**Background**

Cooks at home and in small restaurants want to dry-age beef themselves. An ordinary refrigerator can't hold the humidity, and its smells mix with the meat's. They need a meat aging fridge with a glass door that stands under a worktop.

**Goals**

- Age 20 kg of meat for several weeks, hung in cuts of up to 5 kg or laid on racks. Each rack takes 10 kg, spread over it.
- Chamber of at least 120 L gross.
- Hold any setting from 2 to 20 °C and from 65 to 80% humidity, in a room at 20 to 32 °C.
- Reduce smell and germs in the chamber's air.
- Carry at least 4 L of water for humidity, in a container that comes out without tools and shows its level.
- Need no drain, and no emptying of melt water.
- Keep the outside of the glass free of dew at 32 °C and 70% room humidity.
- Door opens by at least 100 degrees, and bears 100 N at the handle against the end of its travel.

**Constraints**

- Recess 600 mm wide, 880 mm high and 650 mm deep, closed at the sides and back; cooling air can come and go only at the front.
- With the door shut, up to 110 mm may stand ahead of the recess. The neighbouring cupboards end flush with it, and the door may swing in front of them.
- Levelling over at least 15 mm.
- 230 V through a detachable cord set with an IEC C13 connector, at most 150 W.
- At most 65 kg empty, so that two people can carry it.
- IEC 60335-2-24 applies. Any refrigerant must have a global warming potential below 150.
- Surfaces that meat or its air touches must suit food and frequent washing.
- 2,000 a year, at a works cost of at most 650 euros, with tooling paid off over three years.

---

### What the recess and the meat ask

The recess fixes the outside: 595 mm wide leaves 2.5 mm a side. Inside, the worst cases are all 20 kg at the middle of the hanging rail (200 N), 100 N spread on a rack, and 100 N on the handle with the door against its stop. The worst climate is 2 °C inside and 32 °C outside, a difference of 30 K.

### Fitting 120 L around the cold machine

| Choice | Taken | Rejected, at the brief's limits |
| --- | --- | --- |
| Cooling | R600a compressor, 90 W | Thermoelectric: 36 W of heat at an assumed efficiency of 0.3 takes 120 W. Fans and lamps then use up the 150 W, with nothing left for warm meat |
| Machine space | Bay under a step at the rear: 135 L | Bay under the whole floor: 506 × 470 × 495 mm = 118 L |
| Walls | 50 mm | 65 mm leaves 116 L; 30 mm raises the wall loss from 25 to 42 W |
| Glass | Triple | Double, at an assumed 2 W/m²K: outer face near 24.5 °C, below the 26 °C dew point |
| Moisture | Fan over cold water | Boiling 100 g/h takes 72 W, for 192 W in all |
| Defrost | Compressor rests, fans run | Electric heater: more parts and wiring against the cost aim |

The well in front of the bay holds the humidifier. R600a, with a warming potential of about 3, meets the limit of 150 but burns, so low slots in the rear grille let leaked gas run out.

### Stopping heat at the walls and the door frame

The foam is 48.5 mm or more, apart from the lines, sleeves, nuts and lead sockets that lie in it. With 1.6 m² of mean area and 0.025 W/mK, the walls pass 0.025 × 1.6 / 0.0485 × 30 = 25 W. The glass shows 0.30 m²; at an assumed 1.2 W/m²K it adds 11 W. Its outer face then sits 1.2 × 30 / 8 = 4.5 K below the room, at 27.5 °C.

Shell and liner must not touch at the front. A 0.5 mm stainless bridge 47 mm long would pass about 5 W per metre, or 11 W round the opening. Four PVC strips join them instead and pass about 0.2 W per metre.

The foam bonds to both skins and stiffens them, so 0.5 mm sheet is enough. Skins of 1 mm would add 14 kg (3.5 m² × 0.5 mm × 7.9 g/cm³).

### Three air streams

**Room air** enters the left louvres of the plinth, crosses the condenser, passes a fan in a divider, and leaves past the compressor through the right louvres. The divider reaches forward into the plinth; without it, warm air would turn straight back to the inlet.

**Chamber air** enters low vents and side slots in the duct panel, rises through the evaporator and is blown out by two 120 mm fans. A baffle closes the gaps beside the coil. The evaporator's fins are 7.5 mm apart to leave room for frost; the condenser's are 3 mm apart. Part of the air leaves through a carbon filter, which turns out by 90 degrees. A UV-C lamp sits behind a shield under the ceiling.

**Moist air** comes from a third fan, which blows over the water tank.

### Water in, water out

The tank holds 5.8 L to the brim and slides out by 90 mm to a stop, so that a careless pull doesn't spill it. Lifted by about 4 mm, within the 5.5 mm left under its keepers, it comes right out. A slot in its front shows the level up to about 4.3 L.

Melt water falls into a gutter, runs through a hose with a water trap, and lands in a tray on the machine pan. About 0.6 m of the compressor's hot discharge line lies in that tray and dries it.

### Hanging 20 kg in a thin liner

The rail is a 22 × 1.2 mm tube. Its bending stress is 200 × 490 / 4 / 387 mm³ = 63 MPa. With the load near one end, two M4 rivet nuts share 200 N, which presses on the 0.5 mm sheet with 100 / (6 × 0.5) = 33 MPa. A 4 mm hook with a 5 kg cut sees 50 × 18 / 6.3 = 143 MPa.

The racks are 480 × 380 mm and rest in notched uprights at any of three levels. Each of three 6 mm cross bars carries at most 33.3 N, spread: 33.3 × 468 / 8 / 21.2 = 92 MPa.

### A glass door on two pins

Stainless skin, PVC frame and glazing are bonded together. Steel blocks in the frame's rails take the hinge bushes. At 90 degrees the gasket clears a rack's edge by only 6 mm, so the door opens to 115.

The handle is 551 mm from the pivot, so 100 N makes 55 N m. The stop screw sits at a radius of 26 mm and meets 2.1 kN. That calls for a 4 mm S355 lower hinge with a bend 91 mm wide. A magnetic gasket holds the door shut, which is why the shell's front flanges are carbon steel.

### Where each material earns its cost

Stainless goes mainly where meat, its air or the user's hand meets the metal. The shell, about 8.5 kg, is painted carbon steel. At 2,000 a year, laser cutting and folding avoid most press tools; moulds are kept for plastic pieces that can't be extruded or cut from sheet.

| Pieces | Material | Process and what it asks |
| --- | --- | --- |
| Shell panels, grille | DC01, 0.5 and 1 mm | Laser, fold, powder coat; shell spot welded, with laps for the electrodes |
| Base pan | S355, 1.5 mm | The same |
| Liner, duct, ceiling, deck, plinth, door skin | 304, 0.5 and 0.8 mm | Laser, fold; open corners |
| Unit pan, divider | Galvanised DX51D | Laser, fold |
| Hinges; door blocks | S355; S235 | Cut, reamed, zinc plated |
| Tip guard | S355, 4 mm | Laser, fold, zinc plated |
| Racks, rail, hooks | 304 wire and tube | Cut, bent or welded |
| Drip tray | 304, 0.5 mm | Drawn; sloping walls, large radii |
| Thermal strips, door frame | PVC | Extruded, mitred; one section each |
| Gasket | TPE | Extruded, mitred, welded |
| Housing, filter cup, gutter | ABS | Moulded; draft and even walls |
| Water tank; condensate tray | SAN; PP | Moulded |
| Refrigerant lines | Copper | Bent, brazed; tube ends nest |
| Fins; coil plates | Aluminium | Stamped; laser cut with reamed seats |

Coil tubes are slid in loose and expanded. Compressor, drier, fans, glazing, lamps, sensors, inlet, feet and fasteners are bought.

### Building it from both ends

1. Weld and coat the shell. Lay in the suction line with its capillary, slide in the welded liner from the front, and snap in the PVC strips.
2. Fit the evaporator, sleeves and lead sockets; seal the passages and foam.
3. Fit hose and gutter. Build compressor, condenser, divider and tray on their pan and slide it in from behind.
4. Braze the last lines, evacuate, charge and lag.
5. Fit baffle, power board, duct, fans, ceiling, humidifier, rail and uprights.
6. Fit the plinth, hang the bonded door, then press in the gasket, which hides the handle screws. Close the grille and add the loose pieces.

### Verdicts

| Target | Verdict |
| --- | --- |
| 20 kg hung, 5 kg cuts | Not fully shown: rail at 63 MPa and hook at 143 MPa stay below the 200 MPa or so at which 304 yields, but the pull on the rivet nuts at the rail's welded end must be worked out, then proved by test |
| 10 kg a rack, spread | Met by hand sum: 92 MPa, of about 200 |
| 120 L | Met: 135 L |
| 2 to 20 °C, 65 to 80% | To be tested |
| Smell and germs | To be tested |
| 4 L, removable, level shown | Met: 5.8 L to the brim, lifted over the stop. The slot ends at about 4.3 L, and the top mark, 3 mm lower, is at about 4.1 L. A slot 8 mm lower would end at about 3.7 L, as 398 × 195 × 8 mm holds 0.62 L |
| No drain or emptying | To be tested in the dampest use |
| Glass free of dew | To be tested; 1.5 K in hand at the middle, but the edge is colder and still has to be calculated |
| Door 100 degrees | Met: 115 |
| 100 N at the handle | To be tested; lower hinge estimated at 190 MPa, and the M8 stop screw is also bent: 2.1 kN × 8 mm / 31 mm³ = 540 MPa without preload, so its grade must be chosen first |
| Recess | Met: 595 of 600 wide, 858 of 880 high at the lowest setting, 878 at the highest; 554 of 650 deep, leaving 96 for the plug |
| Ahead of the recess | Met: handle reaches 94 of 110; the door's corner sweeps 7.6 outside the cabinet's side, but stays ahead of the neighbours' faces |
| Levelling 15 mm | Met: 20 |
| 150 W | Met on ratings: 90 W compressor and 30 W supply, 120 W before the supply's losses, for which 30 W are left. The C14 inlet takes the C13 cord set |
| 65 kg | Expected below 60; to be weighed |
| IEC 60335-2-24 | To be tested |
| Food and washing | 304 on the main surfaces; plastics to be tested. The bare aluminium and copper of the evaporator and its baffle need a coating fit for food, or proof that they suit |
| 650 euros | Not costed: parts, labour and tooling over 6,000 cabinets are to be added up before release; served by the painted shell, folded sheet and defrosting without a heater |

Weak spots that stay open: defrosting is slow at 2 °C; if frost outruns it in the tests, a heater must be added. The lower hinge's stop lug stands 11 mm ahead of the door's face, where a foot can catch it, and needs a cover. Cuts that hang more than about 115 mm below the hooks need the upper rack taken out; the buyer has yet to say whether that suits.

### Keeping the open door from pulling the cabinet over

An estimated 10 kg on the open door's edge starts to tip the empty cabinet, which could then fall on someone. A tip guard fixed to the recess therefore holds down the rear of its top, on the hinges' side. If a child of 40 kg hangs on the door's edge, 30 kg are left to hold, 651 mm ahead of the front feet. The guard bears 504 mm behind them, and so takes 300 × 651 / 504 = 388 N.

It is an angle of 4 mm steel, screwed to the recess's side behind the cabinet, with a tongue that lies over the top panel. With all the load at the tongue's inner edge, the 50 mm fold sees 388 × 38 / 133 = 111 MPa on average. The cabinet bears ahead of the fold, so the peak at its front end is higher and remains to be calculated. The worst placed of its four screws takes about 260 N across, so screws and plugs must suit the recess's material.

The guard comes loose with the cabinet. The fitter levels the cabinet, screws the guard on 2 mm above the height of its top, and pushes the cabinet in under the tongue. Without the guard the danger remains, so the instructions must put this step first. The hold is to be proved by test.

design.py (build123d, millimetres) builds the pieces and their assembly, and ends with product, the parts list, where each made piece names the folder of its shop programs. Its other words: bodies: what moves as one, the first standing still; joins: how the copies of a body hold; joints: a tree, each at 0 in the pose drawn; holds_by: the pair that keeps a setting, or hand, or load; lifts_off: kept on by its weight, or free to be pulled out; stops: copies that meet at the end of a range; cables: drawn only; order: each copy with the way it comes from, and how far; show: about six seconds of the product at work; comes_out: pulls right out; in_place: wound, tied or threaded where it sits; carries: the load of its use; yearly: how many are made in a year; spec: the ratings, loads, sizes and flows of such a product; turn: leaves its place by turning. Part 1 of 3:

FILE: design.py
import math

from build123d import *


# Sheet gauges, plastic walls and screw holes
SKIN, INOX, SHEET, PLATE, PAN, HINGE_T = 0.5, 0.8, 1, 1.2, 1.5, 4
PLASTIC, DRAFT = 2.5, 1
PILOT, CLEAR, CLEAR_M5, GROMMET_HOLE, JACK_D, JACK_L = 3.2, 5, 5.5, 20, 10, 12
NUT_HOLE, NUT_L, STAND, CLINCH_HOLE = 6, 12.5, 1, 5.4  # M4 rivet nuts, on whose heads the panels stand, and M4 clinch nuts

# Cabinet: its front face lies on y = 0
HALF, BASE, SILL, TOP = 297.5, 15, 90, 845
WALL, FLANGE, MITRE_GAP = 50, 30, 0.15
BACK, LAP, LINER_LAP = 549, 20, 12
BAY_Y, BAY_Z = 320, 239  # machine bay
INSIDE, FLOOR, ROOF = HALF - WALL, SILL + WALL, TOP - WALL
LINER_Y, REAR, STEP_Y, STEP_Z = 30, 500, BAY_Y - WALL, BAY_Z + WALL
GRILLE_Y, AIR_WINDOW, WINDOW_Z = BACK + STAND + SHEET, (350, 52, 6), (BASE + SILL) / 2
FOOT_X, FOOT_Y = 258, (45, 505)
FOOT_PITCH, FOOT_TURNS = 1.25, 24  # M8: a foot levels over 16 turns, and is right out after these
PLINTH_Y, PLINTH_Z = -45, 85
PLINTH_SCREW, PLINTH_BRACKET = (189, -24), (24, 34)
TIP_GUARD, TIP_GUARD_AT = (40, 190, 60), (HALF + 2.5, BACK + 57)  # width, length and drop; the recess's side, and the guard's rear end
LOUVRE_L, LOUVRE_H, LOUVRE_SLIT, LOUVRE_LEAN = 228, 12.5, 2.5, 30
LOUVRE_X, LOUVRE_Z = 129, (24, 44, 64)
LIGHT_L, LIGHT_W, LIGHT_X, REBATE = 680, 12, HALF - 42, 14

# Frame sections: inward from the outer edge, forward from the cabinet's face
LEG, HEEL, BARB = (WALL - 2.4, -42), (FLANGE + 0.1, -REBATE - 2), (FLANGE - 0.6, -4)  # the breaker's back
BREAKER = [[(FLANGE + 2.5, 0), (FLANGE + 2.5, -REBATE), (WALL, -REBATE), (WALL, -LINER_Y), (WALL - SKIN, -LINER_Y), (WALL - SKIN, LEG[1]),
            LEG, (LEG[0], HEEL[1]), HEEL, (HEEL[0], BARB[1]), (BARB[0], -0.8), (HEEL[0], -0.8), (HEEL[0], 0)]]
SASH_GAP, SASH_WALL, SASH_BED, GROOVE = 1, 2, 38, 24  # play in the skin, wall, the glass's bed and the gasket's middle
SASH_EDGE, SASH_ROOM = INOX + SASH_GAP, SASH_BED - SASH_WALL
DOOR_WALL = SASH_EDGE + SASH_WALL


def about_groove(*half):
    return [(GROOVE - u, v) for u, v in half] + [(GROOVE + u, v) for u, v in half[::-1] if u]


SASH = ([(SASH_EDGE, 10), *about_groove((2, 10), (2, 12), (3.5, 12), (3.5, 16)), (SASH_BED, 10), (58, 19.2), (58, 22.2), (SASH_BED, 22.2), (SASH_BED, 48.2), (SASH_EDGE, 48.2)],
        [(DOOR_WALL, 12), *about_groove((5.5, 12), (5.5, 18)), (SASH_ROOM, 12), (SASH_ROOM, 46.2), (DOOR_WALL, 46.2)],
        [(SASH_BED, 12.2), (55, 20.2), (SASH_BED, 20.2)])  # chambers and gasket groove
SQUEEZE = 0.3  # of the gasket, which is drawn free; its magnet draws it onto the steel
MAGNET = about_groove((4.5, 3.6 - SQUEEZE), (4.5, 0.6 - SQUEEZE))
GASKET = (about_groove((5.1, -SQUEEZE), (5.1, 3.9), (11.5, 6.5), (11.5, 10), (2, 10), (2, 12), (3.2, 12), (0, 15.5)),
          about_groove((4.9, 4.5), (10.9, 6.9), (10.9, 9)), about_groove((1, 10), (1, 13), (0, 14)), MAGNET)  # barb and bellows

# Door, drawn shut
DOOR_H, DOOR_Z, DOOR_FACE, DOOR_EDGE, DOOR_RIM = 750, 467, -50, 36, 58
DOOR_LOW, DOOR_HIGH = DOOR_Z - DOOR_H / 2, DOOR_Z + DOOR_H / 2
PIVOT_X, PIVOT_Y, OPEN = HALF - 20, -31, 90
SWING, STOP_R, STOP_AT, STOP_HEAD, STOP_WASHER = 115, 26, 155, 13, 2  # the stop screw, about the pivot
GLASS_INSET, PANE, GLASS_GAP, TAPE = 42, 3, 8, 1
GLASS_T = 3 * PANE + 2 * GLASS_GAP
PACKER, PACKER_PITCH, CLEAT = (60, GLASS_INSET - SASH_BED, 24), 380, (40, 3, 33)  # setting blocks and corner cleats
PIN_D, PIN_L, PIN_SEAT, PIN_HEAD, COLLAR_D, COLLAR_H = 9.95, 11, 10, 12, 16, 1
BUSH_D, NUT_PITCH, NUT_T, LOW_HINGE_X, REED_X = 12, 36, 5, (217, 283), -15
BLOCK, BLOCK_AT, BLOCK_HOLES = (150, 33.6, 8), (-63, 1.9), (-75, -115)  # steel in the rails, about the pivot
HANDLE_X, HANDLE_SPAN, HANDLE_D, HANDLE_WALL = GROOVE - HALF, 322, 20, 1
POST_L, POST_W, POST_H, POST_BORE, POST_SINK, POST_TAP = 44, 24, 18, 20.2, 12, 12  # bore and thread
HINGE_COVER, HINGE_COVER_AT, HINGE_WELL = (80, 96, 13, 5), (256, 3), (-6, -17)

# Ceiling, controls and UV lamp
CEILING_Y, CEILING_Z, CEILING_PORT = 62, 745, (-205, 480)
HOUSING, HOUSING_Z, HOUSING_BOSS = (493, 51, 20, 3), 769, 215
FASCIA, FASCIA_Z, WINDOW = (490, 36, 2), 766.5, (102, 28)
KEY_D, KEY_ROW, DIGITS_X = 10, 9, 22
KEYS = [(-115, -KEY_ROW), (-97, -KEY_ROW), *[(x, y) for x in (-78, 78, 97) for y in (-KEY_ROW, KEY_ROW)]]
PILOT_LAMP = (-97, KEY_ROW)
PCB, CONTROL_BOARD, KEY_GAP, BUZZER = 1.6, (380, 40), 10, (57, 5)
KEY_SPRING, KEY_WIRE, KEY_FREE = 8, 0.6, 12.5
CONTROL_HOLES = [(-184, 0), (-58, 11), (58, -11), (184, 0)]
CONTROL_PLUGS = {"link": (-165, 8), "air": (-165, -8), "coil": (-140, 8), "left light": (-140, -8),
                 "left fan": (128, 9), "right fan": (142, 9), "uv": (156, 9), "right light": (170, 9)}
LOAD_PITCH, SENSOR_PITCH = 2.5, 2  # two-pin plugs: JST XH for fans and lamps, PH for sensors, so that they can't be swapped
SHIELD_X, SHIELD_L, SHIELD_Y, SHIELD_Z = -12, 186, 280, 710

# Duct, fans and filter
DUCT_Y, DUCT_HALF, COVER_Y, COVER_HALF, COVER_Z = 460, 224, 405, 190, 509
DUCT_Z, DUCT_TABS, DUCT_TAB, DUCT_LIP, RETURN_Z = (298, CEILING_Z - 1.5), (350, 525), 26, 4, 385  # the tabs pass the uprights' notches
COVER_LIP, CATCH_Z, CATCH_H, CATCH_NOSE = 16, 525, 10, 5
SENSOR_Y, SENSOR_Z, SENSOR_CASE, SENSOR_EAR, EAR_T = 452, 380, (44, 16, 12), -29, 2
VENT_W, VENT_PITCH, VENT_ROWS = 33, 40, ((454, 7), (427, 6))
STENCIL_PITCH, STENCIL_Z, STENCIL_STEP = 48.5, 722, 30.5
FILTER_X, FILTER_Z, FILTER_D, FILTER_NECK, FILTER_DEEP = 160, 706, 63, 42, 14
FILTER_RIM, FLUTES = 10, 24
LUG_R, LUG_W, LUG_AT, LUG_RAMP, PEG_R, PEG_AT, BAYONET = 25, 10, 50, 0.7, 28, 200, 90
SEAL_FREE, SEAL_GAP = 1.5, 1  # foam washer under the filter
LUG_GAP = SEAL_GAP + SKIN
FAN_S, FAN_T, FAN_PITCH, FAN_BORE, FAN_HUB = 120, 25, 105, 115.6, 42  # standard 120 mm fan
FAN_X, FAN_Z, FAN_PORT, FAN_GUARD, GUARD_RISE = 62, 680, (-140, 690), 1.6, 4

# Rail, hooks, racks and tray
RAIL_Y, RAIL_Z, RAIL_D, SOCKET_D, SOCKET_L = 250, 647, 22, 25.4, 22
RAIL_WALL, SOCKET_WALL, RAIL_PLAY, RACK_GAP = 1.2, 1.5, 3, 1.2
HOOK_D, HOOK_L, HOOK_EYE, HOOK_BOW, HOOK_GAPE, HOOK_TIP, HOOK_WRAP, HOOK_POINT = 4, 130, 18, 16, 212, 18, 190, 22
HOOKS = [(-138, 12), (-72, -22), (-14, -20), (43, -27), (110, 27), (174, 25)]  # place along the rail, swivel
UPRIGHT_Y, UPRIGHT_W, UPRIGHT_D, UPRIGHT_Z = (140, 392), 30, 17, (302, 738)
SEATS, NOTCH_TOPS, SEAT_LIP = (313, 409, 492), (375, 475, 550), 7
RACK_W, RACK_D, RACK_Y, ROD, ROD_R = 480, 380, 262, 6, 9
WIRE, WIRES, WIRE_PITCH, BAR_PITCH, GUARD, GUARD_R, GUARD_H, SIDE_GUARD_H = 2, 30, 15, 95, 4, 6, 36, 22
SET_DOWN = 0.04  # of the cross-wire welds
TRAY_L, TRAY_W, TRAY_H, TRAY_RIM, TRAY_ROLL, TRAY_R, TRAY_SLOPE = 400, 290, 27, 10, 5, 32, 20

# Humidifier
DECK_Y, DECK_Z, DECK_HALF, DECK_LOW, DECK_FAN_Y, SHELF_Z, GUIDE_X = 50, STEP_Z + STAND, 242, 251, 150, 150, 210
TANK_FRONT, LEVEL_X, LEVEL_Z, LEVEL_L = (416, 78), 62, 190, 46
TANK, TANK_RIM, SKID, SKID_X = (404, 201, 77.5, 12), 6, (2, 176, 4.5), 180
TANK_Y, TANK_TOP = STEP_Y - TANK_RIM - TANK[1] / 2, SHELF_Z + SKID[2] + TANK[2]
TANK_PULL, TANK_LIFT, BRIDGE, BRIDGE_X, BRIDGE_Y, KEEPER_L = 90, 5.5, (24, 5, 3.5), 120, 64, 180  # the stop that it is lifted over

# Refrigeration
FIN_H, PASSES, PASS_PITCH, COIL_PLATE_H, COIL_FLANGE, COIL_HOLE_X = 150, 6, 25, 190, 18, 11
EVAPORATOR, CONDENSER = (41, 7.5, 32, 0.5), (43, 3, 50, 0.3)  # fins: their number, pitch, width and thickness
TUBE, LINE, TUBE_WALL, LINE_R, SOCKET, TUBE_END = 8, 6.35, 0.75, 15, 8, 24  # lines of quarter-inch copper
FIN_HOLE, TUBE_SEAT, SPOUT_BORE = TUBE - 0.09, 7.94, 6.5  # the end plates' seats are reamed 5/16 inch
CAPILLARY, CAPILLARY_WALL, CAPILLARY_R, BRAZE_GAP = 2, 0.7, 6, 0.1
COIL_Y, EVAPORATOR_Z = REAR - 19.5, 540
BAY_FLOOR, UNIT_X, UNIT_Y, UNIT_RIM, DIVIDER_STUDS = BASE + PAN, (-92, 206), (12, 545), 12, (60, 300, 510)
UNIT_Z = BAY_FLOOR + PLATE
CONDENSER_X, CONDENSER_Y, CONDENSER_Z = -52, 420, UNIT_Z + COIL_PLATE_H / 2
END_PASS, ROW_X = (PASSES - 1) * PASS_PITCH / 2, CONDENSER_X + PASS_PITCH / 2
HOT_Z, LIQUID_Z = CONDENSER_Z + END_PASS, CONDENSER_Z - END_PASS
SUCTION_X, SUCTION_Y, MEANDER_X, MEANDER_Z, TAIL_X, TAIL_Z, LINK_X, LAGGING = 200, 525, -190, (440, 320), 225, 185, 250, 3
CAPILLARY_Y = SUCTION_Y - (LINE + CAPILLARY) / 2 - BRAZE_GAP
LINES_Y, RISER_X, DRIER_X, DRIER_Z, DRIER_L = 535, 190, 236, 46, 100
POT_X, POT_Y, POT_Z, POT_H, DISCHARGE_Y, STUB = 105, 410, UNIT_Z + 19.5, 160, 500, (216, 425, 140)
MOUNT_H, MOUNT_WASHER = 24, 1.6
GUTTER, GUTTER_FALL, DRAIN_X, DRAIN_END, DRAIN_D, HOSE_D = (412, 2 * (REAR - COIL_Y), 18, 6), 2, 16, 226, 12, 15
HOSE_BEND, HOSE_CLIP_X, HOSE_CLIP_T, HOSE_CLIP_W, HOSE_CLIP_Z = 2 * HOSE_D, 15.5, 2.8, 12, (100, 180)
HOSE_CLIP_R = (HOSE_D + HOSE_CLIP_T) / 2
CONDUIT_D, SLEEVE_WALL, SLEEVE_L = 20, 1, 55
CONDENSATE, CONDENSATE_AT, SADDLE_H, HOT_LOOP_X, HOT_LOOP_Y, OVER_Z = (196, 330, 32, 8), (102, 182), 2, (55, 150), (70, 330), 222
COIL_PORT, BAY_PORT, PORT_DEEP, FOAM_PORT_D = (48, 12, 5), (48, 24, 4), 5, 30

# Mains
POWER_X, POWER_Y, POWER_Z, POWER_BOARD, POWER_COVER = -190, 410, BASE + 10, (90, 120), (104, 134, 45, 6)
POWER_HOLES = [(x, y) for x in (-40, 40) for y in (-55, 55)]
POWER_PLUGS = {"mains": (-18, 48), "compressor": (18, 48), "link": (-20, -52), "condenser fan": (-2, -52), "deck fan": (11, -52), "door": (24, -52)}
POWER_PORTS, LUG_T, LOCK_T, CLIP_X, CLIP_R, CLIP_T = [(0, 48), (0, -48)], 0.8, 0.9, 10.5, 3.7, 2.4
INLET_X, INLET_Z, BOND_X, EARTH_X, EARTH_Y, DIVIDER_PORT = -190, 130, -245, -120, (510, 480), (505, 120)

LOW, HIGH = (Align.CENTER, Align.CENTER, Align.MIN), (Align.CENTER, Align.CENTER, Align.MAX)
UP, DOWN, OUT, AFT, RIGHT, LEFT = (0, 0, 1), (0, 0, -1), (0, -1, 0), (0, 1, 0), (1, 0, 0), (-1, 0, 0)
BOTH = (-1, 1)


def front(y):
    return Plane.XZ.offset(-y)


def side(x):
    return Plane.YZ.offset(x)


def level(z):
    return Plane.XY.offset(z)


def facing(way, points):
    return [Location(Plane(point, z_dir=way)) for point in points]


def row(count, pitch):
    return [(k - (count - 1) / 2) * pitch for k in range(count)]


def around(z, height):
    """Places of a mitred frame's bottom, right, top and left member."""
    return [Pos(0, 0, z) * Rot(90, 0, 0) * Rot(0, 0, 90 * k) * Pos(0, -HALF if k % 2 else -height / 2) for k in range(4)]


def pack(fins):
    return (fins[0] - 1) * fins[1] + fins[3]


def coil_plates(fins):
    return [Rot(0, turn, 0) * Pos(pack(fins) / 2, 0, 0) for turn in (0, 180)]


def fan_holes(fan, z):
    return [fan * Pos(x, y, z) for x in row(2, FAN_PITCH) for y in row(2, FAN_PITCH)]


# Places
DOOR = Pos(PIVOT_X, PIVOT_Y) * Rot(0, 0, OPEN) * Pos(-PIVOT_X, -PIVOT_Y)
BREAKERS, SASHES = around((SILL + TOP) / 2, TOP - SILL), around(DOOR_Z, DOOR_H)
PINS = [Pos(PIVOT_X, PIVOT_Y, SILL), Pos(PIVOT_X, PIVOT_Y, TOP) * Rot(180, 0, 0)]
BUSHES = [Pos(PIVOT_X, PIVOT_Y, DOOR_LOW) * Rot(180, 0, 0), Pos(PIVOT_X, PIVOT_Y, DOOR_HIGH)]
POSTS = [Pos(HANDLE_X, DOOR_FACE, DOOR_Z + s * HANDLE_SPAN / 2) * Rot(0, 90 + 90 * s, 0) for s in BOTH]
HANDLE_SCREWS = facing(AFT, [post.position + (0, INOX + TAPE + SASH_WALL, 0) for post in POSTS])
LOW_SEATS, TOP_SEAT = [Pos(x, -HINGE_T, WINDOW_Z) * Rot(90, 0, 90) for x in LOW_HINGE_X], Pos(256, 24, TOP + HINGE_T)
LOW_BOLTS, TOP_BOLTS = ([seat * Pos(x, 0) for seat in seats for x in row(2, NUT_PITCH)] for seats in (LOW_SEATS, [TOP_SEAT]))
NUT_PLATES = [*[seat * Pos(0, 0, -HINGE_T - PAN) for seat in LOW_SEATS], TOP_SEAT * Pos(0, 0, -HINGE_T - SKIN)]
BLOCKS = [Pos(PIVOT_X, PIVOT_Y, z) for z in (DOOR_LOW + DOOR_WALL, DOOR_HIGH - DOOR_WALL - BLOCK[2])]
SHIMS = [Pos(PIVOT_X, PIVOT_Y, z) for z in (DOOR_LOW + INOX, DOOR_HIGH - SASH_EDGE)]
CLEATS = [place * Pos((DOOR_H / 2 if k % 2 else HALF) - SASH_ROOM + CLEAT[1], SASH_ROOM - CLEAT[1], 12.6) * Rot(0, 0, 90) for k, place in enumerate(SASHES)]
PACKERS = [place * Pos(x, SASH_BED + PACKER[1] / 2, -DOOR_FACE - INOX - TAPE - GLASS_T / 2) for place in SASHES for x in row(2, PACKER_PITCH)]
BLOCK_SCREWS = [bush * Pos(x, 0) for bush in BUSHES for x in BLOCK_HOLES]
STOP_HOLE = Rot(0, 0, STOP_AT) * Pos(STOP_R, 0)
STOP = Pos(PIVOT_X, PIVOT_Y, DOOR_LOW) * STOP_HOLE * Rot(180, 0, 0)
REED = Pos(REED_X, PIVOT_Y + 6, PLINTH_Z - INOX) * Rot(180, 0, 0) * Rot(0, 0, 90)
CAP = Pos(*HINGE_COVER_AT, TOP)
CAP_SCREW = CAP * Pos(*HINGE_WELL, HINGE_T + 2)
FEET = [Pos(s * FOOT_X, y, BASE) * Rot(180, 0, 0) for s in BOTH for y in FOOT_Y]
CONTROLS = Pos(0, CEILING_Y, HOUSING_Z) * Rot(90, 0, 0)
STRIP = CONTROLS * Pos(0, FASCIA_Z - HOUSING_Z, HOUSING[2])
BOARD = CONTROLS * Pos(0, 0, HOUSING[2] - PLASTIC - KEY_GAP - PCB)
BOARD_KEYS = [(x, y + FASCIA_Z - HOUSING_Z) for x, y in KEYS]
FILTER = Pos(FILTER_X, COVER_Y - SEAL_GAP, FILTER_Z) * Rot(90, 0, 0)
LAMP = Pos(SHIELD_X, SHIELD_Y + 30, CEILING_Z)
FANS = [*[Pos(s * FAN_X, DUCT_Y - STAND - FAN_T, FAN_Z) * Rot(-90, 0, 0) for s in BOTH], Pos(0, DECK_FAN_Y, DECK_Z - FAN_T),
        Pos(0, CONDENSER_Y, CONDENSER_Z) * Rot(0, -90, 0)]
FAN_SCREWS = [fan_holes(FANS[2], FAN_T + INOX + FAN_GUARD), fan_holes(FANS[3] * Rot(180, 0, 0), SHEET), fan_holes(FANS[2] * Rot(180, 0, 0), FAN_GUARD)]
SENSOR = Location(Plane((STAND - INSIDE, SENSOR_Y, SENSOR_Z), x_dir=AFT, z_dir=RIGHT))
UPRIGHTS = [Pos(s * (INSIDE - STAND), y) * Rot(0, 0, 90 + 90 * s) for s in BOTH for y in UPRIGHT_Y]
BRACKETS = [Pos(s * (INSIDE - STAND), RAIL_Y, RAIL_Z) * Rot(0, -90 * s, 0) for s in BOTH]
BRIDGES = [Pos(s * BRIDGE_X, BRIDGE_Y, SHELF_Z) for s in BOTH]
RACKS = [Pos(0, RACK_Y, z + ROD / 2) for z in SEATS[:2]]
RACK_X, GUARD_Y = (RACK_W - ROD) / 2, (RACK_D - ROD) / 2 - ROD_R - GUARD
COLD, WARM = Pos(0, COIL_Y, EVAPORATOR_Z), Pos(CONDENSER_X, CONDENSER_Y, CONDENSER_Z) * Rot(0, 0, 90)
COLD_END, WARM_END = pack(EVAPORATOR) / 2 + TUBE_END, CONDENSER_Y + pack(CONDENSER) / 2 + TUBE_END
RETURN_BENDS = [*[COLD * Pos(COLD_END, 0, z) for z in row(2, 2 * PASS_PITCH)],
                *[WARM * Pos(WARM_END - CONDENSER_Y, (-1) ** k * PASS_PITCH / 2, z) for k, z in enumerate(row(PASSES - 1, PASS_PITCH))]]
MOUNTS = [Pos(POT_X + x, POT_Y + y, UNIT_Z) for x in (-85, 85) for y in (-35, 35)]
UNIT_STUDS = [*[Pos(-10, y, BAY_FLOOR) for y in DIVIDER_STUDS], *[Pos(CONDENSER_X, CONDENSER_Y + y, BAY_FLOOR) for y in row(2, pack(CONDENSER) + 2 * COIL_HOLE_X)]]
PORTS = [*[(Plane((SUCTION_X - 16, REAR, EVAPORATOR_Z + s * END_PASS), x_dir=RIGHT, z_dir=AFT), COIL_PORT) for s in BOTH],
         (Plane((SUCTION_X + 17, SUCTION_Y + 3, BAY_Z)), BAY_PORT)]  # where the lines leave the foam

DRAIN = Pos(DRAIN_X, COIL_Y, STEP_Z) * Rot(180, 0, 0)
HOSE_CLIPS = [Pos(DRAIN_X + HOSE_CLIP_X, BAY_Y + STAND, z) * Rot(-90, 0, 0) for z in HOSE_CLIP_Z]  # on the bay's front wall
CONDUIT = Pos(CEILING_PORT[0], COIL_Y, STEP_Z) * Rot(180, 0, 0)
LIGHT_SEAT = Pos(0, HALF - LIGHT_X, -REBATE)
# Sockets at both ends of the leads that lie in the foam, which is on their +z side
JACKS = {"left light": [*facing(LEFT, [(-INSIDE, 80, 775)]), BREAKERS[3] * LIGHT_SEAT * Rot(180, 0, 0)],
         "right light": [*facing(RIGHT, [(INSIDE, 80, 775)]), BREAKERS[1] * LIGHT_SEAT * Rot(180, 0, 0)],
         "air": facing(LEFT, [(-INSIDE, 110, 775), (-INSIDE, SENSOR_Y, SENSOR_Z)]),
         "deck fan": [*facing(OUT, [(-228, BAY_Y, 220)]), *facing(AFT, [(-228, STEP_Y, 220)])]}

ALL_JACKS = [jack for pair in JACKS.values() for jack in pair]
BAFFLE_Z = EVAPORATOR_Z + COIL_PLATE_H / 2
GROMMETS = [Pos(*CEILING_PORT, CEILING_Z) * Rot(180, 0, 0), Pos(SHEET, *DIVIDER_PORT) * Rot(0, 90, 0), Pos(*CEILING_PORT, BAFFLE_Z + SHEET),
            Pos(FAN_PORT[0], DUCT_Y + SKIN, FAN_PORT[1]) * Rot(-90, 0, 0)]
POWER = Pos(POWER_X, POWER_Y, POWER_Z)
STANDOFFS = [Pos(POWER_X + x, POWER_Y + y, BASE) for x, y in POWER_HOLES]
CLIPS = [Pos(POWER_X, POWER_Y + s * (POWER_COVER[1] / 2 + 9), BAY_FLOOR + PLASTIC) * Rot(0, 0, -90 * s) for s in BOTH]
INLET = Pos(INLET_X, GRILLE_Y, INLET_Z) * Rot(0, 0, 180) * Rot(90, 0, 0)
STUDS = [*[Pos(EARTH_X, y, BASE) for y in EARTH_Y], Pos(BOND_X, GRILLE_Y, INLET_Z) * Rot(90, 0, 0)]
LUGS = [STUDS[0] * Pos(0, 0, PAN) * Rot(0, 0, 180), STUDS[2] * Pos(0, 0, SHEET) * Rot(0, 0, -90),  # both ends of the bond from grille to base
        STUDS[0] * Pos(0, 0, PAN + LUG_T), STUDS[1] * Pos(0, 0, PAN) * Rot(0, 0, -90), STUDS[2] * Pos(0, 0, SHEET + LUG_T),  # to compressor, liner and inlet
        Pos(-190, REAR - STAND, 350) * Rot(90, 0, -90)]
COIL_BACK = REAR - STAND - COIL_Y
COIL_HOLES = [Pos(COIL_HOLE_X, COIL_BACK - SHEET, z) * Rot(90, 0, 0) for z in (-82, 82)]
COIL_FEET = [Pos(COIL_HOLE_X, 0, s * COIL_PLATE_H / 2) for s in BOTH]

# Screwed joints: where the heads lie
SCREWS = {
    "unit": facing(UP, [(30, 520, UNIT_Z), (175, 505, UNIT_Z)]),
    "baffle": facing(UP, [(x, COIL_Y, BAFFLE_Z + SHEET) for x in row(2, pack(EVAPORATOR) + 2 * COIL_HOLE_X)]),
    "evaporator": [COLD * plate * hole for plate in coil_plates(EVAPORATOR) for hole in COIL_HOLES],
    "earth": [LUGS[5] * Pos(0, 0, LUG_T + LOCK_T)],
    "power": [clip * Pos(0, 0, CLIP_T) for clip in CLIPS],
    "hose": [clip * Pos(0, 0, HOSE_CLIP_T) for clip in HOSE_CLIPS],
    "housing": facing(AFT, [(s * HOUSING_BOSS, CEILING_Y + SKIN, HOUSING_Z) for s in BOTH]),
    "lamp": [LAMP * Pos(x, 0, SKIN) for x in (-60, 60)],
    "ceiling": facing(DOWN, [(s * 160, y, CEILING_Z) for s in BOTH for y in (160, 370)]),
    "cover": facing(DOWN, [(s * (COVER_HALF - 12), COVER_Y - COVER_LIP / 2, CEILING_Z - STAND - SKIN) for s in BOTH]),
    "fan": [hole for fan in FANS[:2] for hole in fan_holes(fan * Rot(180, 0, 0), 0)],
    "sensor": [SENSOR * Pos(SENSOR_EAR, 0, EAR_T)],
    "duct": facing(OUT, [(s * (DUCT_HALF + 11), REAR - STAND - SKIN, z) for s in BOTH for z in DUCT_TABS]),
    "deck": facing(UP, [(s * 226, STEP_Y + 12, DECK_Z + INOX) for s in BOTH]),
    "rail": [bracket * Pos(x, 0, PLATE) for bracket in BRACKETS for x in (-24, 24)],
    "upright": [upright * Pos(PLATE, 0, z) * Rot(0, 90, 0) for upright in UPRIGHTS for z in (345, 715)],
    "plinth": facing(UP, [(s * PLINTH_SCREW[0], PLINTH_SCREW[1], PLINTH_Z) for s in BOTH]),
    "grille": facing(AFT, [(s * (HALF - 8), GRILLE_Y, z) for s in BOTH for z in (60, 200)]),
}
# What lies between head and nut
RIVETED = {"evaporator": SHEET, "earth": LUG_T + LOCK_T, "duct": SKIN, "deck": INOX, "rail": PLATE, "upright": PLATE, "ceiling": SKIN, "cover": SKIN, "grille": SHEET,
           "sensor": EAR_T, "hose": HOSE_CLIP_T, "fan": FAN_T}
CLINCHED = {"unit": PLATE + PAN, "baffle": 2 * SHEET, "plinth": INOX + PAN, "power": CLIP_T + PLASTIC + PAN}
LONG_JOBS, SHORT_JOBS, TAPPED_JOBS = [*list(RIVETED)[:-1], "power"], list(CLINCHED)[:-1], ["housing", "lamp"]
LINER_JOBS, SIDE_JOBS = ("evaporator", "earth", "duct", "deck"), ("rail", "upright")


def drill(d, places, deep=6):
    with Locations(*places):
        Hole(d / 2, deep)


def screwed(*jobs):
    return [place for job in jobs for place in SCREWS[job]]


def nuts(*jobs):
    return [screw * (Pos(0, 0, -RIVETED[job] - STAND) if job in RIVETED else Pos(0, 0, -CLINCHED[job]) * Rot(180, 0, 0)) for job in jobs for screw in SCREWS[job]]


def folded(plane, length, t, *points):
    """Sheet bent along the points, the metal on their left, inside radius t."""
    points = [Vector(p) for p in points]
    ways = [(b - a).normalized() for a, b in zip(points, points[1:])]
    lefts = [Vector(-way.Y, way.X) for way in ways]
    inner = [p + (a + b) * t / (1 + a.dot(b)) for p, a, b in zip(points, lefts[:1] + lefts, lefts + lefts[-1:])]
    radii = [2 * t if a.cross(b).Z > 0 else t for a, b in zip(ways, ways[1:])]
    with BuildPart() as sheet:
        with BuildSketch(plane):
            with BuildLine():
                FilletPolyline(*points, radius=radii)
                FilletPolyline(*inner, radius=[3 * t - r for r in radii])
                Line(points[0], inner[0])
                Line(points[-1], inner[-1])
            make_face()
        extrude(amount=length, dir=plane.z_dir)
    return sheet.part


def outline(*points, mode=Mode.ADD):
    turning = sum(a[0] * b[1] - a[1] * b[0] for a, b in zip(points, points[1:] + points[:1]))
    Polygon(*(points if turning > 0 else points[::-1]), align=None, mode=mode)


def mitred(section, length):
    with BuildPart() as member:
        with BuildSketch(Plane.YZ):
            outline(*section[0])
            for chamber in section[1:]:
                outline(*chamber, mode=Mode.SUBTRACT)
        extrude(amount=length / 2, both=True)
        for s in BOTH:
            split(bisect_by=Plane((s * length / 2, 0, 0), z_dir=(-s, -1, 0)))
    return member.part


def line(radius, *points):
    with BuildLine() as path:
        FilletPolyline(*points, radius=radius)
    return path.wire()


def swept(path, d, wall=0):
    with BuildPart() as stock:
        with BuildSketch(Plane(path @ 0, z_dir=path % 0)):
            Circle(d / 2)
            if wall:
                Circle(d / 2 - wall, mode=Mode.SUBTRACT)
        sweep(path=path)
    return stock.part


def bar(d, length, wall=0):
    with BuildPart() as stock:
        Cylinder(d / 2, length, align=LOW)
        if wall:
            Hole(d / 2 - wall)
    return stock.part


def block(length, width, height, radius):
    """A drafted block, its wide end on z = 0."""
    with BuildPart() as solid:
        with BuildSketch():
            RectangleRounded(length, width, radius)
        extrude(amount=height, taper=DRAFT)
        fillet(solid.edges().group_by(Axis.Z)[-1], radius / 2)
    return solid.part


def tub(length, width, height, radius):
    with BuildPart() as shell:
        add(block(length, width, height, radius))
        add(block(length - 2 * PLASTIC, width - 2 * PLASTIC, height - PLASTIC, max(radius - PLASTIC, 1)), mode=Mode.SUBTRACT)
    return shell.part


def bull(width):
    """Vent in the shape of a bull's head."""
    with BuildSketch() as head:
        with BuildLine():
            Polyline((0, 2.4), (9, 2.6))
            ThreePointArc((9, 2.6), (13.6, 5.6), (13.4, 10))
            Line((13.4, 10), (14.8, 10.5))
            ThreePointArc((14.8, 10.5), (16.4, 5.5), (12, 0.6))
            Polyline((12, 0.6), (5.5, -3.5), (2.8, -8.6))
            mirror(about=Plane.YZ)
            ThreePointArc((2.8, -8.6), (0, -10.5), (-2.8, -8.6))
        make_face()
        scale(by=width / 33, about=(0, 0, 0))
    return head.sketch


def stencil():
    """Vent of four cuts: horns, cheeks and muzzle."""
    with BuildSketch() as head:
        with BuildLine():
            Polyline((0, 4.5), (3.5, 6.3), (7, 4.8))
            ThreePointArc((7, 4.8), (11, 7), (10, 11.4))
            Line((10, 11.4), (10.8, 12))
            ThreePointArc((10.8, 12), (14, 6.5), (9.5, 1.6))
            Polyline((9.5, 1.6), (4, 2), (0, -2.5))
            mirror(about=Plane.YZ)
        make_face()
        for s in BOTH:
            SlotArc(Edge.make_three_point_arc((s * 12.5, -2.6), (s * 7.5, -1.8), (s * 4.2, -5.2)), 1.6)
        SlotArc(Edge.make_three_point_arc((-4.6, -8.2), (0, -11.2), (4.6, -8.2)), 1.8)
    return head.sketch


def port(k):
    plane, size = PORTS[k]
    with BuildPart() as plug:
        with BuildSketch(plane):
            RectangleRounded(*size)
        extrude(amount=PORT_DEEP)
    return plug.part


# ---- Cabinet

def make_right_side():
    with BuildPart() as panel:
        add(folded(level(BASE), TOP - BASE, SKIN, (HALF - FLANGE, 0), (HALF, 0), (HALF, BACK), (HALF - LAP, BACK)))
        with BuildSketch(front(0)):  # the front flange's mitres
            for z, s, end in ((SILL, 1, BASE), (TOP, -1, TOP)):
                near, far = z + s * (2 * SKIN + MITRE_GAP), z + s * (FLANGE + MITRE_GAP)
                outline((HALF, end), (HALF, near), (HALF - 2 * SKIN, near), (HALF - FLANGE, far), (HALF - FLANGE, end))
        extrude(amount=-2 * SKIN, mode=Mode.SUBTRACT)
        drill(NUT_HOLE, nuts("grille"))
    return panel.part


def make_left_side():
    return mirror(make_right_side(), Plane.YZ)


def shell_corners(z, way):
    """What a cross panel gives up to the sides: its mitres, and the ends of its rear flange."""
    with BuildPart() as corners:
        with BuildSketch(front(0)):
            for s in BOTH:
                near, far = z - way * MITRE_GAP, z + way * (WALL - MITRE_GAP)
                outline((s * HALF, near), (s * (HALF - WALL), far), (s * HALF, far))
        extrude(amount=-SKIN)
        with Locations(*[(s * HALF, BACK, z) for s in BOTH]):
            Box(2 * LAP + 1, 4 * SKIN, 2 * BAY_Z)
    return corners.part


def make_top_panel():
    edge = HALF - SKIN
    with BuildPart() as panel:
        add(folded(side(2 * SKIN - edge), 2 * edge - 4 * SKIN, SKIN, (BACK, TOP - LAP), (BACK, TOP), (0, TOP), (0, TOP - FLANGE)))
        add(shell_corners(TOP, -1), mode=Mode.SUBTRACT)
        add(folded(front(BACK - 3), BACK - 6, SKIN, (edge, TOP - LAP), (edge, TOP), (-edge, TOP), (-edge, TOP - LAP)))
        drill(CLEAR_M5, TOP_BOLTS)
    return panel.part


def make_cabinet_floor():
    edge = HALF - SKIN
    with BuildPart() as floor:
        add(folded(side(2 * SKIN - edge), 2 * edge - 4 * SKIN, SKIN,
                   (0, SILL + FLANGE), (0, SILL), (BAY_Y, SILL), (BAY_Y, BAY_Z), (BACK, BAY_Z), (BACK, BAY_Z + LAP)))
        add(shell_corners(SILL, 1), mode=Mode.SUBTRACT)
        for start, end, z in ((0, BAY_Y, SILL), (BAY_Y, BACK, BAY_Z)):  # weld laps
            add(folded(front(end - FLANGE), end - start - 2 * FLANGE, SKIN, (-edge, z + LAP), (-edge, z), (edge, z), (edge, z + LAP)))
        drill(DRAIN_D, [DRAIN], SLEEVE_L)
        drill(CONDUIT_D, [CONDUIT], SLEEVE_L)
        drill(JACK_D, JACKS["deck fan"])
        drill(NUT_HOLE, nuts("hose"))
        add(port(2), mode=Mode.SUBTRACT)
        drill(FOAM_PORT_D, [(s * 200, BAY_Y + 60, BAY_Z) for s in BOTH])  # the foam goes in here, and closes them
    return floor.part


def make_back_panel():
    with BuildPart() as panel:
        with BuildSketch(front(BACK)):
            with Locations((0, (BAY_Z + TOP) / 2)):
                RectangleRounded(2 * HALF - 4, TOP - BAY_Z - 4, 2)
        extrude(amount=-SKIN)
    return panel.part


def make_base_pan():
    edge = HALF - SKIN
    with BuildPart() as pan:
        add(folded(side(2 * PAN - edge), 2 * edge - 4 * PAN, PAN, (LAP, SILL), (0, SILL), (0, BASE), (BACK - 2, BASE)))
        add(folded(front(BACK - 6), BACK - 12, PAN, (-edge, BASE + LAP), (-edge, BASE), (edge, BASE), (edge, BASE + LAP)))
        with BuildSketch(front(0)):
            with Locations((0, WINDOW_Z)):
                RectangleRounded(*AIR_WINDOW)
        extrude(amount=-PAN, mode=Mode.SUBTRACT)
        drill(11, FEET)
        drill(4.2, STANDOFFS)
        drill(4, STUDS[:2])
        drill(CLEAR_M5, LOW_BOLTS)
        drill(CLINCH_HOLE, nuts("power", "unit"))
    return pan.part


def make_rear_grille():
    with BuildPart() as grille:
        add(folded(side(1 - HALF), 2 * HALF - 2, SHEET, (BACK - 22, BASE - SHEET), (GRILLE_Y, BASE - SHEET), (GRILLE_Y, BAY_Z + 1)))
        with BuildSketch(front(GRILLE_Y)):
            with Locations((140, 135)), GridLocations(80, 16, 3, 10):
                SlotOverall(70, 5)
            with Locations((POWER_X, BAY_FLOOR + 12)), GridLocations(80, 12, 2, 2):  # leaked gas runs out here
                SlotOverall(70, 5)
            with Locations((INLET_X, INLET_Z)):
                RectangleRounded(27.5, 32, 1.5)  # IEC 60320 C14 inlet
        extrude(amount=SHEET, mode=Mode.SUBTRACT)
        with Locations(*[(s * HALF, BACK, BASE) for s in BOTH]):  # corners, clear of the sides' flanges
            Box(2 * LAP + 4, 50, 8, mode=Mode.SUBTRACT)
        drill(4, STUDS[2:])
        drill(CLEAR, screwed("grille"))
    return grille.part


def make_tip_guard():
    """Screwed to the recess's side behind the cabinet, whose top goes under its tongue."""
    (width, length, drop), (wall, end), high, leaf = TIP_GUARD, TIP_GUARD_AT, TOP + HINGE_T, BACK + 7
    with BuildPart() as guard:
        add(folded(front(end), length, HINGE_T, (wall, high - drop), (wall, high), (wall - width, high)))
        with Locations((wall, leaf, TOP)):  # only the flat tongue reaches over the cabinet
            Box(4 * HINGE_T + 2, length, 2 * drop, align=(Align.CENTER, Align.MAX, Align.CENTER), mode=Mode.SUBTRACT)
        drill(CLEAR, facing(RIGHT, [(wall, (leaf + end) / 2 + y, TOP - 34 + z) for y in row(2, 26) for z in row(2, 24)]))
    return guard.part


def make_plinth():
    low, lean = BASE - INOX, math.radians(LOUVRE_LEAN)
    knee, blade = 2 * INOX * math.tan(lean / 2), LOUVRE_H - LOUVRE_SLIT - 0.5
    vane = folded(side(LOUVRE_SLIT - LOUVRE_L / 2), LOUVRE_L - 2 * LOUVRE_SLIT, INOX,
                  (blade * math.sin(lean), knee + blade * math.cos(lean)), (0, knee), (0, -1))
    vane = fillet(vane.edges().filter_by(lambda e: abs(e.length - INOX) < 0.01).sort_by(Axis.Z)[-2:], 3.5)
    with BuildPart() as plinth:
        add(folded(side(2 * INOX - HALF), 2 * HALF - 4 * INOX, INOX, (-8, PLINTH_Z), (PLINTH_Y, PLINTH_Z), (PLINTH_Y, low), (22, low)))
        add(folded(level(low + 2), PLINTH_Z - low - 4, INOX, (-HALF, -0.5), (-HALF, PLINTH_Y), (HALF, PLINTH_Y), (HALF, -0.5)))
        with BuildSketch() as opening:
            Rectangle(LOUVRE_L, LOUVRE_H, align=(Align.CENTER, Align.MIN))
            fillet(opening.vertices().group_by(Axis.Y)[-1], 6)
        window = extrude(amount=2 * INOX, both=True, mode=Mode.PRIVATE)
        with Locations(*[(s * LOUVRE_X, PLINTH_Y, z) for s in BOTH for z in LOUVRE_Z]):
            add(window, rotation=(90, 0, 0), mode=Mode.SUBTRACT)
            add(vane)
        drill(CLEAR, screwed("plinth"))
    return plinth.part


def make_plinth_bracket():
    (width, leg), top = PLINTH_BRACKET, PLINTH_Z - INOX
    with BuildPart() as bracket:
        add(folded(side(-width / 2), width, PAN, (0, top - leg), (0, top), (-leg, top)))
        drill(CLINCH_HOLE, [(0, PLINTH_SCREW[1], top)])
    return bracket.part


def chamber(grow=0):
    return [(LINER_Y, ROOF + grow), (REAR + grow, ROOF + grow), (REAR + grow, STEP_Z - grow), (STEP_Y + grow, STEP_Z - grow),
            (STEP_Y + grow, FLOOR - grow), (LINER_Y, FLOOR - grow)]


def make_liner():
    with BuildPart() as liner:
        add(folded(side(SKIN - INSIDE), 2 * (INSIDE - SKIN), SKIN, *chamber()))
        drill(DRAIN_D, [DRAIN])
        drill(CONDUIT_D, [CONDUIT])
        drill(JACK_D, JACKS["deck fan"])
        add([port(0), port(1)], mode=Mode.SUBTRACT)
        drill(NUT_HOLE, nuts(*LINER_JOBS))
    return liner.part


def make_right_liner_side():
    corners, relief = [Vector(INSIDE + SKIN, *corner) for corner in chamber()], LINER_LAP + 2
    with BuildPart() as wall:
        with BuildSketch(side(INSIDE)):
            outline(*chamber())
        extrude(amount=SKIN)
        for a, b in zip(corners, corners[1:]):  # weld laps, on the liner's foam side
            way = (a - b).normalized()
            add(folded(Plane(b + way * relief, x_dir=way.cross(Vector(RIGHT)), z_dir=way), (a - b).length - 2 * relief, SKIN, (-5, 0), (2 * SKIN, 0), (2 * SKIN, LINER_LAP)))
        drill(2 * NUT_HOLE, nuts("duct"))  # the rear lap is notched round these
        drill(JACK_D, JACKS["right light"])
        drill(NUT_HOLE, nuts(*SIDE_JOBS))
    return wall.part


def make_left_liner_side():
    plain = mirror(make_right_liner_side(), Plane.YZ)
    with BuildPart() as wall:
        add(plain)
        drill(JACK_D, JACKS["air"])
        drill(NUT_HOLE, nuts("sensor"))
    return wall.part


def make_ceiling_bearer():
    x, low = SCREWS["ceiling"][-1].position.X, CEILING_Z + SKIN + STAND
    with BuildPart() as bearer:
        add(folded(front(430), 330, INOX, (x - 12, low), (x + 12, low), (x + 12, ROOF - INOX), (x + 32, ROOF - INOX)))
        drill(NUT_HOLE, nuts("ceiling"))
    return bearer.part


def make_insulation():  # polyurethane, foamed in place
    with BuildPart() as foam:
        with BuildSketch(side(0)):
            outline((SKIN, SILL + SKIN), (BAY_Y - SKIN, SILL + SKIN), (BAY_Y - SKIN, BAY_Z + SKIN), (BACK, BAY_Z + SKIN), (BACK, TOP - SKIN), (SKIN, TOP - SKIN))
        extrude(amount=HALF - SKIN, both=True)
        with BuildSketch(side(0)):
            outline(*chamber(SKIN))
        extrude(amount=INSIDE + SKIN, both=True, mode=Mode.SUBTRACT)
        for inset, deep in (LEG, HEEL, BARB):  # behind the breaker
            with BuildSketch(front(0)):
                with Locations((0, (SILL + TOP) / 2)):
                    Rectangle(2 * (HALF - inset), TOP - SILL - 2 * inset)
            extrude(amount=deep, mode=Mode.SUBTRACT)
        add([make_top_panel(), make_cabinet_floor(), make_left_side(), make_right_side(), NUT_PLATES[2] * make_nut_plate()], mode=Mode.SUBTRACT)
        add([make_left_liner_side(), make_right_liner_side(), *map(port, range(len(PORTS)))], mode=Mode.SUBTRACT)
        add([swept(suction_path(), LINE), swept(capillary_path(), CAPILLARY)], mode=Mode.SUBTRACT)
        drill(6, TOP_BOLTS, 14)
        drill(NUT_HOLE, nuts(*LINER_JOBS, *SIDE_JOBS, "sensor", "hose"), NUT_L)
        drill(JACK_D, ALL_JACKS, JACK_L)
        drill(DRAIN_D, [DRAIN], SLEEVE_L)
        drill(CONDUIT_D, [CONDUIT], SLEEVE_L)
    return foam.solids().sort_by(SortBy.VOLUME)[-1]


def make_breaker_rail():
    return mitred(BREAKER, 2 * HALF)


def make_breaker_stile():
    with BuildPart() as stile:
        add(mitred(BREAKER, TOP - SILL))
        drill(JACK_D, [LIGHT_SEAT], 3)  # for the light's socket
    return stile.part


# ---- Hinges and door

def make_nut_plate():
    with BuildPart() as plate:
        with BuildSketch():
            RectangleRounded(NUT_PITCH + 14, 16, 3)
        extrude(amount=-NUT_T)
        drill(5, [(x, 0) for x in row(2, NUT_PITCH)])
    return plate.part

def make_top_hinge():
    with BuildPart() as hinge:
        with BuildSketch(level(TOP)):
            with Locations(HINGE_COVER_AT):
                RectangleRounded(HINGE_COVER[0] - 8, HINGE_COVER[1] - 8, 5)
        extrude(amount=HINGE_T)
        drill(CLEAR_M5, TOP_BOLTS)
        drill(4, [CAP_SCREW], 2 * HINGE_T)
        add(PINS[1] * make_hinge_pin(), mode=Mode.SUBTRACT)
    return hinge.part

def make_bottom_hinge():
    left, neck, right, low = LOW_HINGE_X[0] - 12, PIVOT_X - 15.5, HALF - 1.5, BASE + 6
    stop = (Pos(PIVOT_X, PIVOT_Y) * Rot(0, 0, SWING) * STOP_HOLE).position
    lug, root, tip = stop.X + 4.5, stop.Y + 8, stop.Y - 4
    with BuildPart() as hinge:
        add(folded(side(left), right - left, HINGE_T, (0, low), (0, SILL), (tip, SILL)))
        with BuildSketch() as plan:  # the whole bend takes the stop's torque; the shelf is notched for the stop screw
            outline((left, 0), (left, -22), (neck - 22, -22), (neck - 16, -12), (neck, -12), (neck, root + 8), (neck + 10, root), (lug, root), (lug, tip), (right, tip), (right, 0))
            fillet([plan.vertices().sort_by_distance(corner)[0] for corner in ((right, tip), (neck, -12), (neck - 16, -12), (left, -22))], 4)
            with Locations(stop):  # seat for the stop screw's head
                Circle(STOP_HEAD / 2, mode=Mode.SUBTRACT)
        extrude(amount=SILL, mode=Mode.INTERSECT)
        drill(CLEAR_M5, LOW_BOLTS)
        add(PINS[0] * make_hinge_pin(), mode=Mode.SUBTRACT)
    return hinge.part


def make_hinge_pin():
    with BuildPart() as pin:
        Cylinder(PIN_SEAT / 2, HINGE_T, align=HIGH)
        Cylinder(COLLAR_D / 2, COLLAR_H, align=LOW)
        Cylinder(PIN_D / 2, PIN_L, align=LOW)
        chamfer(pin.edges().group_by(Axis.Z)[-1], 0.4)
        with Locations((0, 0, -HINGE_T)):  # riveted flush into a countersink
            Cone(PIN_HEAD / 2, PIN_SEAT / 2, (PIN_HEAD - PIN_SEAT) / 2, align=LOW)
    return pin.part


def make_door_block():
    with BuildPart() as steel:
        with BuildSketch():
            with Locations(BLOCK_AT):
                RectangleRounded(*BLOCK[:2], 3)
        extrude(amount=BLOCK[2])
        drill(BUSH_D, [Pos()], BLOCK[2])
        drill(8, [STOP_HOLE], BLOCK[2])
        drill(5, [(x, 0) for x in BLOCK_HOLES], BLOCK[2])
    return steel.part


def make_hinge_shim():  # fills the frame's play in the skin under the screws
    with BuildPart() as shim:
        with BuildSketch():
            with Locations((BLOCK_AT[0], 0)):
                RectangleRounded(BLOCK[0], 28, 3)
            with Locations(STOP_HOLE * Rot(0, 0, -STOP_AT) * Pos(0, 4)):
                SlotCenterToCenter(8, STOP_HEAD + 1, rotation=90, mode=Mode.SUBTRACT)
        extrude(amount=SASH_GAP)
        drill(BUSH_D + 0.5, [Pos()])
        drill(CLEAR_M5 + 0.5, [(x, 0) for x in BLOCK_HOLES])
    return shim.part


def make_corner_cleat():
    leg, wall, length = CLEAT
    with BuildPart() as cleat:
        with BuildSketch():
            outline((0, 0), (leg, 0), (leg, wall), (wall, wall), (wall, leg), (0, leg))
        extrude(amount=length)
    return cleat.part


def hinge_well():
    with BuildPart() as well:
        with BuildSketch(level(HINGE_T + 2)):
            with Locations(HINGE_WELL):
                Circle(5.5)
        extrude(amount=HINGE_COVER[2] - HINGE_T - 2, taper=-DRAFT)
    return well.part


def make_hinge_cover():
    with BuildPart() as cover:
        add(tub(*HINGE_COVER))
        with Locations((*HINGE_WELL, HINGE_T)):  # screw well
            Cone(7.5, 7.7, HINGE_COVER[2] - HINGE_T - 1, align=LOW)
            Hole(CLEAR / 2)
        add(hinge_well(), mode=Mode.SUBTRACT)
    return cover.part


def make_door_skin():
    back = DOOR_FACE + DOOR_EDGE
    with BuildPart() as skin:
        add(folded(side(2 * INOX - HALF), 2 * HALF - 4 * INOX, INOX, (back, DOOR_HIGH), (DOOR_FACE, DOOR_HIGH), (DOOR_FACE, DOOR_LOW), (back, DOOR_LOW)))
        add(folded(level(DOOR_LOW + 2), DOOR_H - 4, INOX, (-HALF, back), (-HALF, DOOR_FACE), (HALF, DOOR_FACE), (HALF, back)))
        with Locations(*[(s * (HALF - INOX / 2), back, DOOR_Z) for s in BOTH]):  # the side flanges close the corners
            Box(INOX, DOOR_EDGE - 3 * INOX, DOOR_H, align=(Align.CENTER, Align.MAX, Align.CENTER))
        with BuildSketch(front(DOOR_FACE)):
            with Locations((0, DOOR_Z)):
                RectangleRounded(2 * (HALF - DOOR_RIM), DOOR_H - 2 * DOOR_RIM, 2)
        extrude(amount=-INOX, mode=Mode.SUBTRACT)
        drill(BUSH_D + 0.4, BUSHES)
        drill(CLEAR_M5, HANDLE_SCREWS + BLOCK_SCREWS)
        with BuildSketch(level(DOOR_LOW)):  # notch for the stop screw
            with Locations((STOP.position.X, STOP.position.Y + 4)):
                SlotCenterToCenter(8, STOP_HEAD + 1, rotation=90)
        extrude(amount=INOX, mode=Mode.SUBTRACT)
    return skin.part


def sash_holes(k):
    """Holes of a door member in its own coordinates: diameter, place, depth."""
    rails = [[(BUSH_D + 0.5, BUSHES[n], 7), *[(CLEAR_M5, screw, 7) for screw in BLOCK_SCREWS[2 * n:2 * n + 2]]] for n in (0, 1)]
    holes = [[*rails[0], (STOP_HEAD + 0.5, STOP, 7)], [], rails[1],
             [(d, screw * Pos(0, 0, z), 13) for screw in HANDLE_SCREWS for d, z in ((14, 36.2), (CLEAR_M5, 0))]][k]
    return [(d, SASHES[k].inverse() * place, deep) for d, place, deep in holes]


def sash(k):
    with BuildPart() as member:
        add(mitred(SASH, DOOR_H if k % 2 else 2 * HALF))
        for d, place, deep in sash_holes(k):
            drill(d, [place], deep)
    return member.part


def make_bottom_rail():
    return sash(0)


def make_hinge_stile():
    return sash(1)


def make_top_rail():
    return sash(2)


def make_handle_stile():
    return sash(3)


def make_gasket_rail():
    return mitred(GASKET, 2 * HALF)


def make_gasket_stile():
    return mitred(GASKET, DOOR_H)


def make_handle_bar():
    return bar(HANDLE_D, HANDLE_SPAN - POST_H + 2 * POST_SINK - 0.4, HANDLE_WALL)


def make_handle_post():
    reach = POST_L - POST_W / 2
    with BuildPart() as post:
        with BuildSketch():
            Rectangle(POST_W, reach, align=(Align.CENTER, Align.MAX))
            with Locations((0, -reach)):
                Circle(POST_W / 2)
        extrude(amount=POST_H / 2, both=True)
        drill(POST_BORE, [(0, -reach, POST_H / 2)], POST_SINK)
        drill(5, facing(AFT, [(0, 0, 0)]), POST_TAP)
    return post.part


# ---- Ceiling and controls

def make_ceiling_panel():
    with BuildPart() as panel:
        add(folded(side(0.5 - INSIDE), 2 * INSIDE - 1, SKIN, (CEILING_Y, ROOF - 1), (CEILING_Y, CEILING_Z), (REAR - 0.5, CEILING_Z)))
        with BuildSketch(front(CEILING_Y)):  # window for the board's plugs
            with Locations((0, HOUSING_Z)):
                RectangleRounded(CONTROL_BOARD[0], 32, 4)
        extrude(amount=-SKIN, mode=Mode.SUBTRACT)
        drill(GROMMET_HOLE, [GROMMETS[0]])
        drill(16, [LAMP])
        drill(CLEAR, screwed("housing", "lamp", "ceiling"))
        drill(NUT_HOLE, nuts("cover"))
    return panel.part


def make_control_housing():
    wall, drop = HOUSING[2] - PLASTIC, FASCIA_Z - HOUSING_Z
    with BuildPart() as housing:
        add(tub(*HOUSING))
        for spots, height, d, hole in ((CONTROL_HOLES, KEY_GAP, 6, 2.3), ([(s * HOUSING_BOSS, 0) for s in BOTH], wall, 8.5, PILOT)):
            with Locations(*[(x, y, wall - height) for x, y in spots]):  # screw bosses
                Cone(d / 2, d / 2 + 0.2, height, align=LOW)
                Cone(hole / 2, hole / 2 - 0.17, height, align=LOW, mode=Mode.SUBTRACT)
        with BuildSketch(level(wall)):
            with Locations((0, drop)):
                RectangleRounded(WINDOW[0] - 8, WINDOW[1] - 6, 1)
            with Locations((PILOT_LAMP[0], PILOT_LAMP[1] + drop)):
                Circle(2)
        extrude(amount=PLASTIC, mode=Mode.SUBTRACT)
        with BuildSketch(front(-HOUSING[1] / 2)):  # lets the buzzer's sound out below
            outline(*[(BUZZER[0] + x, z) for x, z in ((-13, 0), (13, 0), (12, 14), (-12, 14))])
        extrude(amount=-2 * PLASTIC, mode=Mode.SUBTRACT)
    return housing.part


def make_control_fascia():
    with BuildPart() as fascia:
        with BuildSketch():
            Rectangle(*FASCIA[:2])
            Rectangle(*WINDOW, mode=Mode.SUBTRACT)
            with Locations(PILOT_LAMP):
                SlotOverall(5, 2.5, mode=Mode.SUBTRACT)
        extrude(amount=FASCIA[2])
        with BuildSketch(level(FASCIA[2])):  # rings by which a finger finds the keys
            with Locations(*KEYS):
                Circle(KEY_D / 2 + 0.1)
                Circle(KEY_D / 2 - 0.1, mode=Mode.SUBTRACT)
        extrude(amount=-0.3, mode=Mode.SUBTRACT)
    return fascia.part


def make_display_lens():
    with BuildPart() as lens:
        Box(WINDOW[0] - 0.4, WINDOW[1] - 0.4, FASCIA[2], align=LOW)
    return lens.part


def bare_board(size, holes):
    with BuildPart() as board:
        Box(*size, PCB, align=LOW)
        drill(3.2, holes)
    return board.part


def make_control_board():
    return bare_board(CONTROL_BOARD, CONTROL_HOLES)


def make_power_board():
    return bare_board(POWER_BOARD, POWER_HOLES)


def make_touch_spring():
    return bar(KEY_SPRING, KEY_GAP, KEY_WIRE)


def make_uv_shield():
    with BuildPart() as shield:
        add(folded(side(SHIELD_X - SHIELD_L / 2), SHIELD_L, SKIN, (SHIELD_Y + 16, CEILING_Z), (SHIELD_Y, CEILING_Z), (SHIELD_Y, SHIELD_Z), (SHIELD_Y + 42, SHIELD_Z)))
        with BuildSketch(front(SHIELD_Y)):
            with Locations(*[(14 + x, SHIELD_Z + 9) for x in row(6, 14)]):
                add(bull(13))
        extrude(amount=-SKIN, mode=Mode.SUBTRACT)
    return shield.part
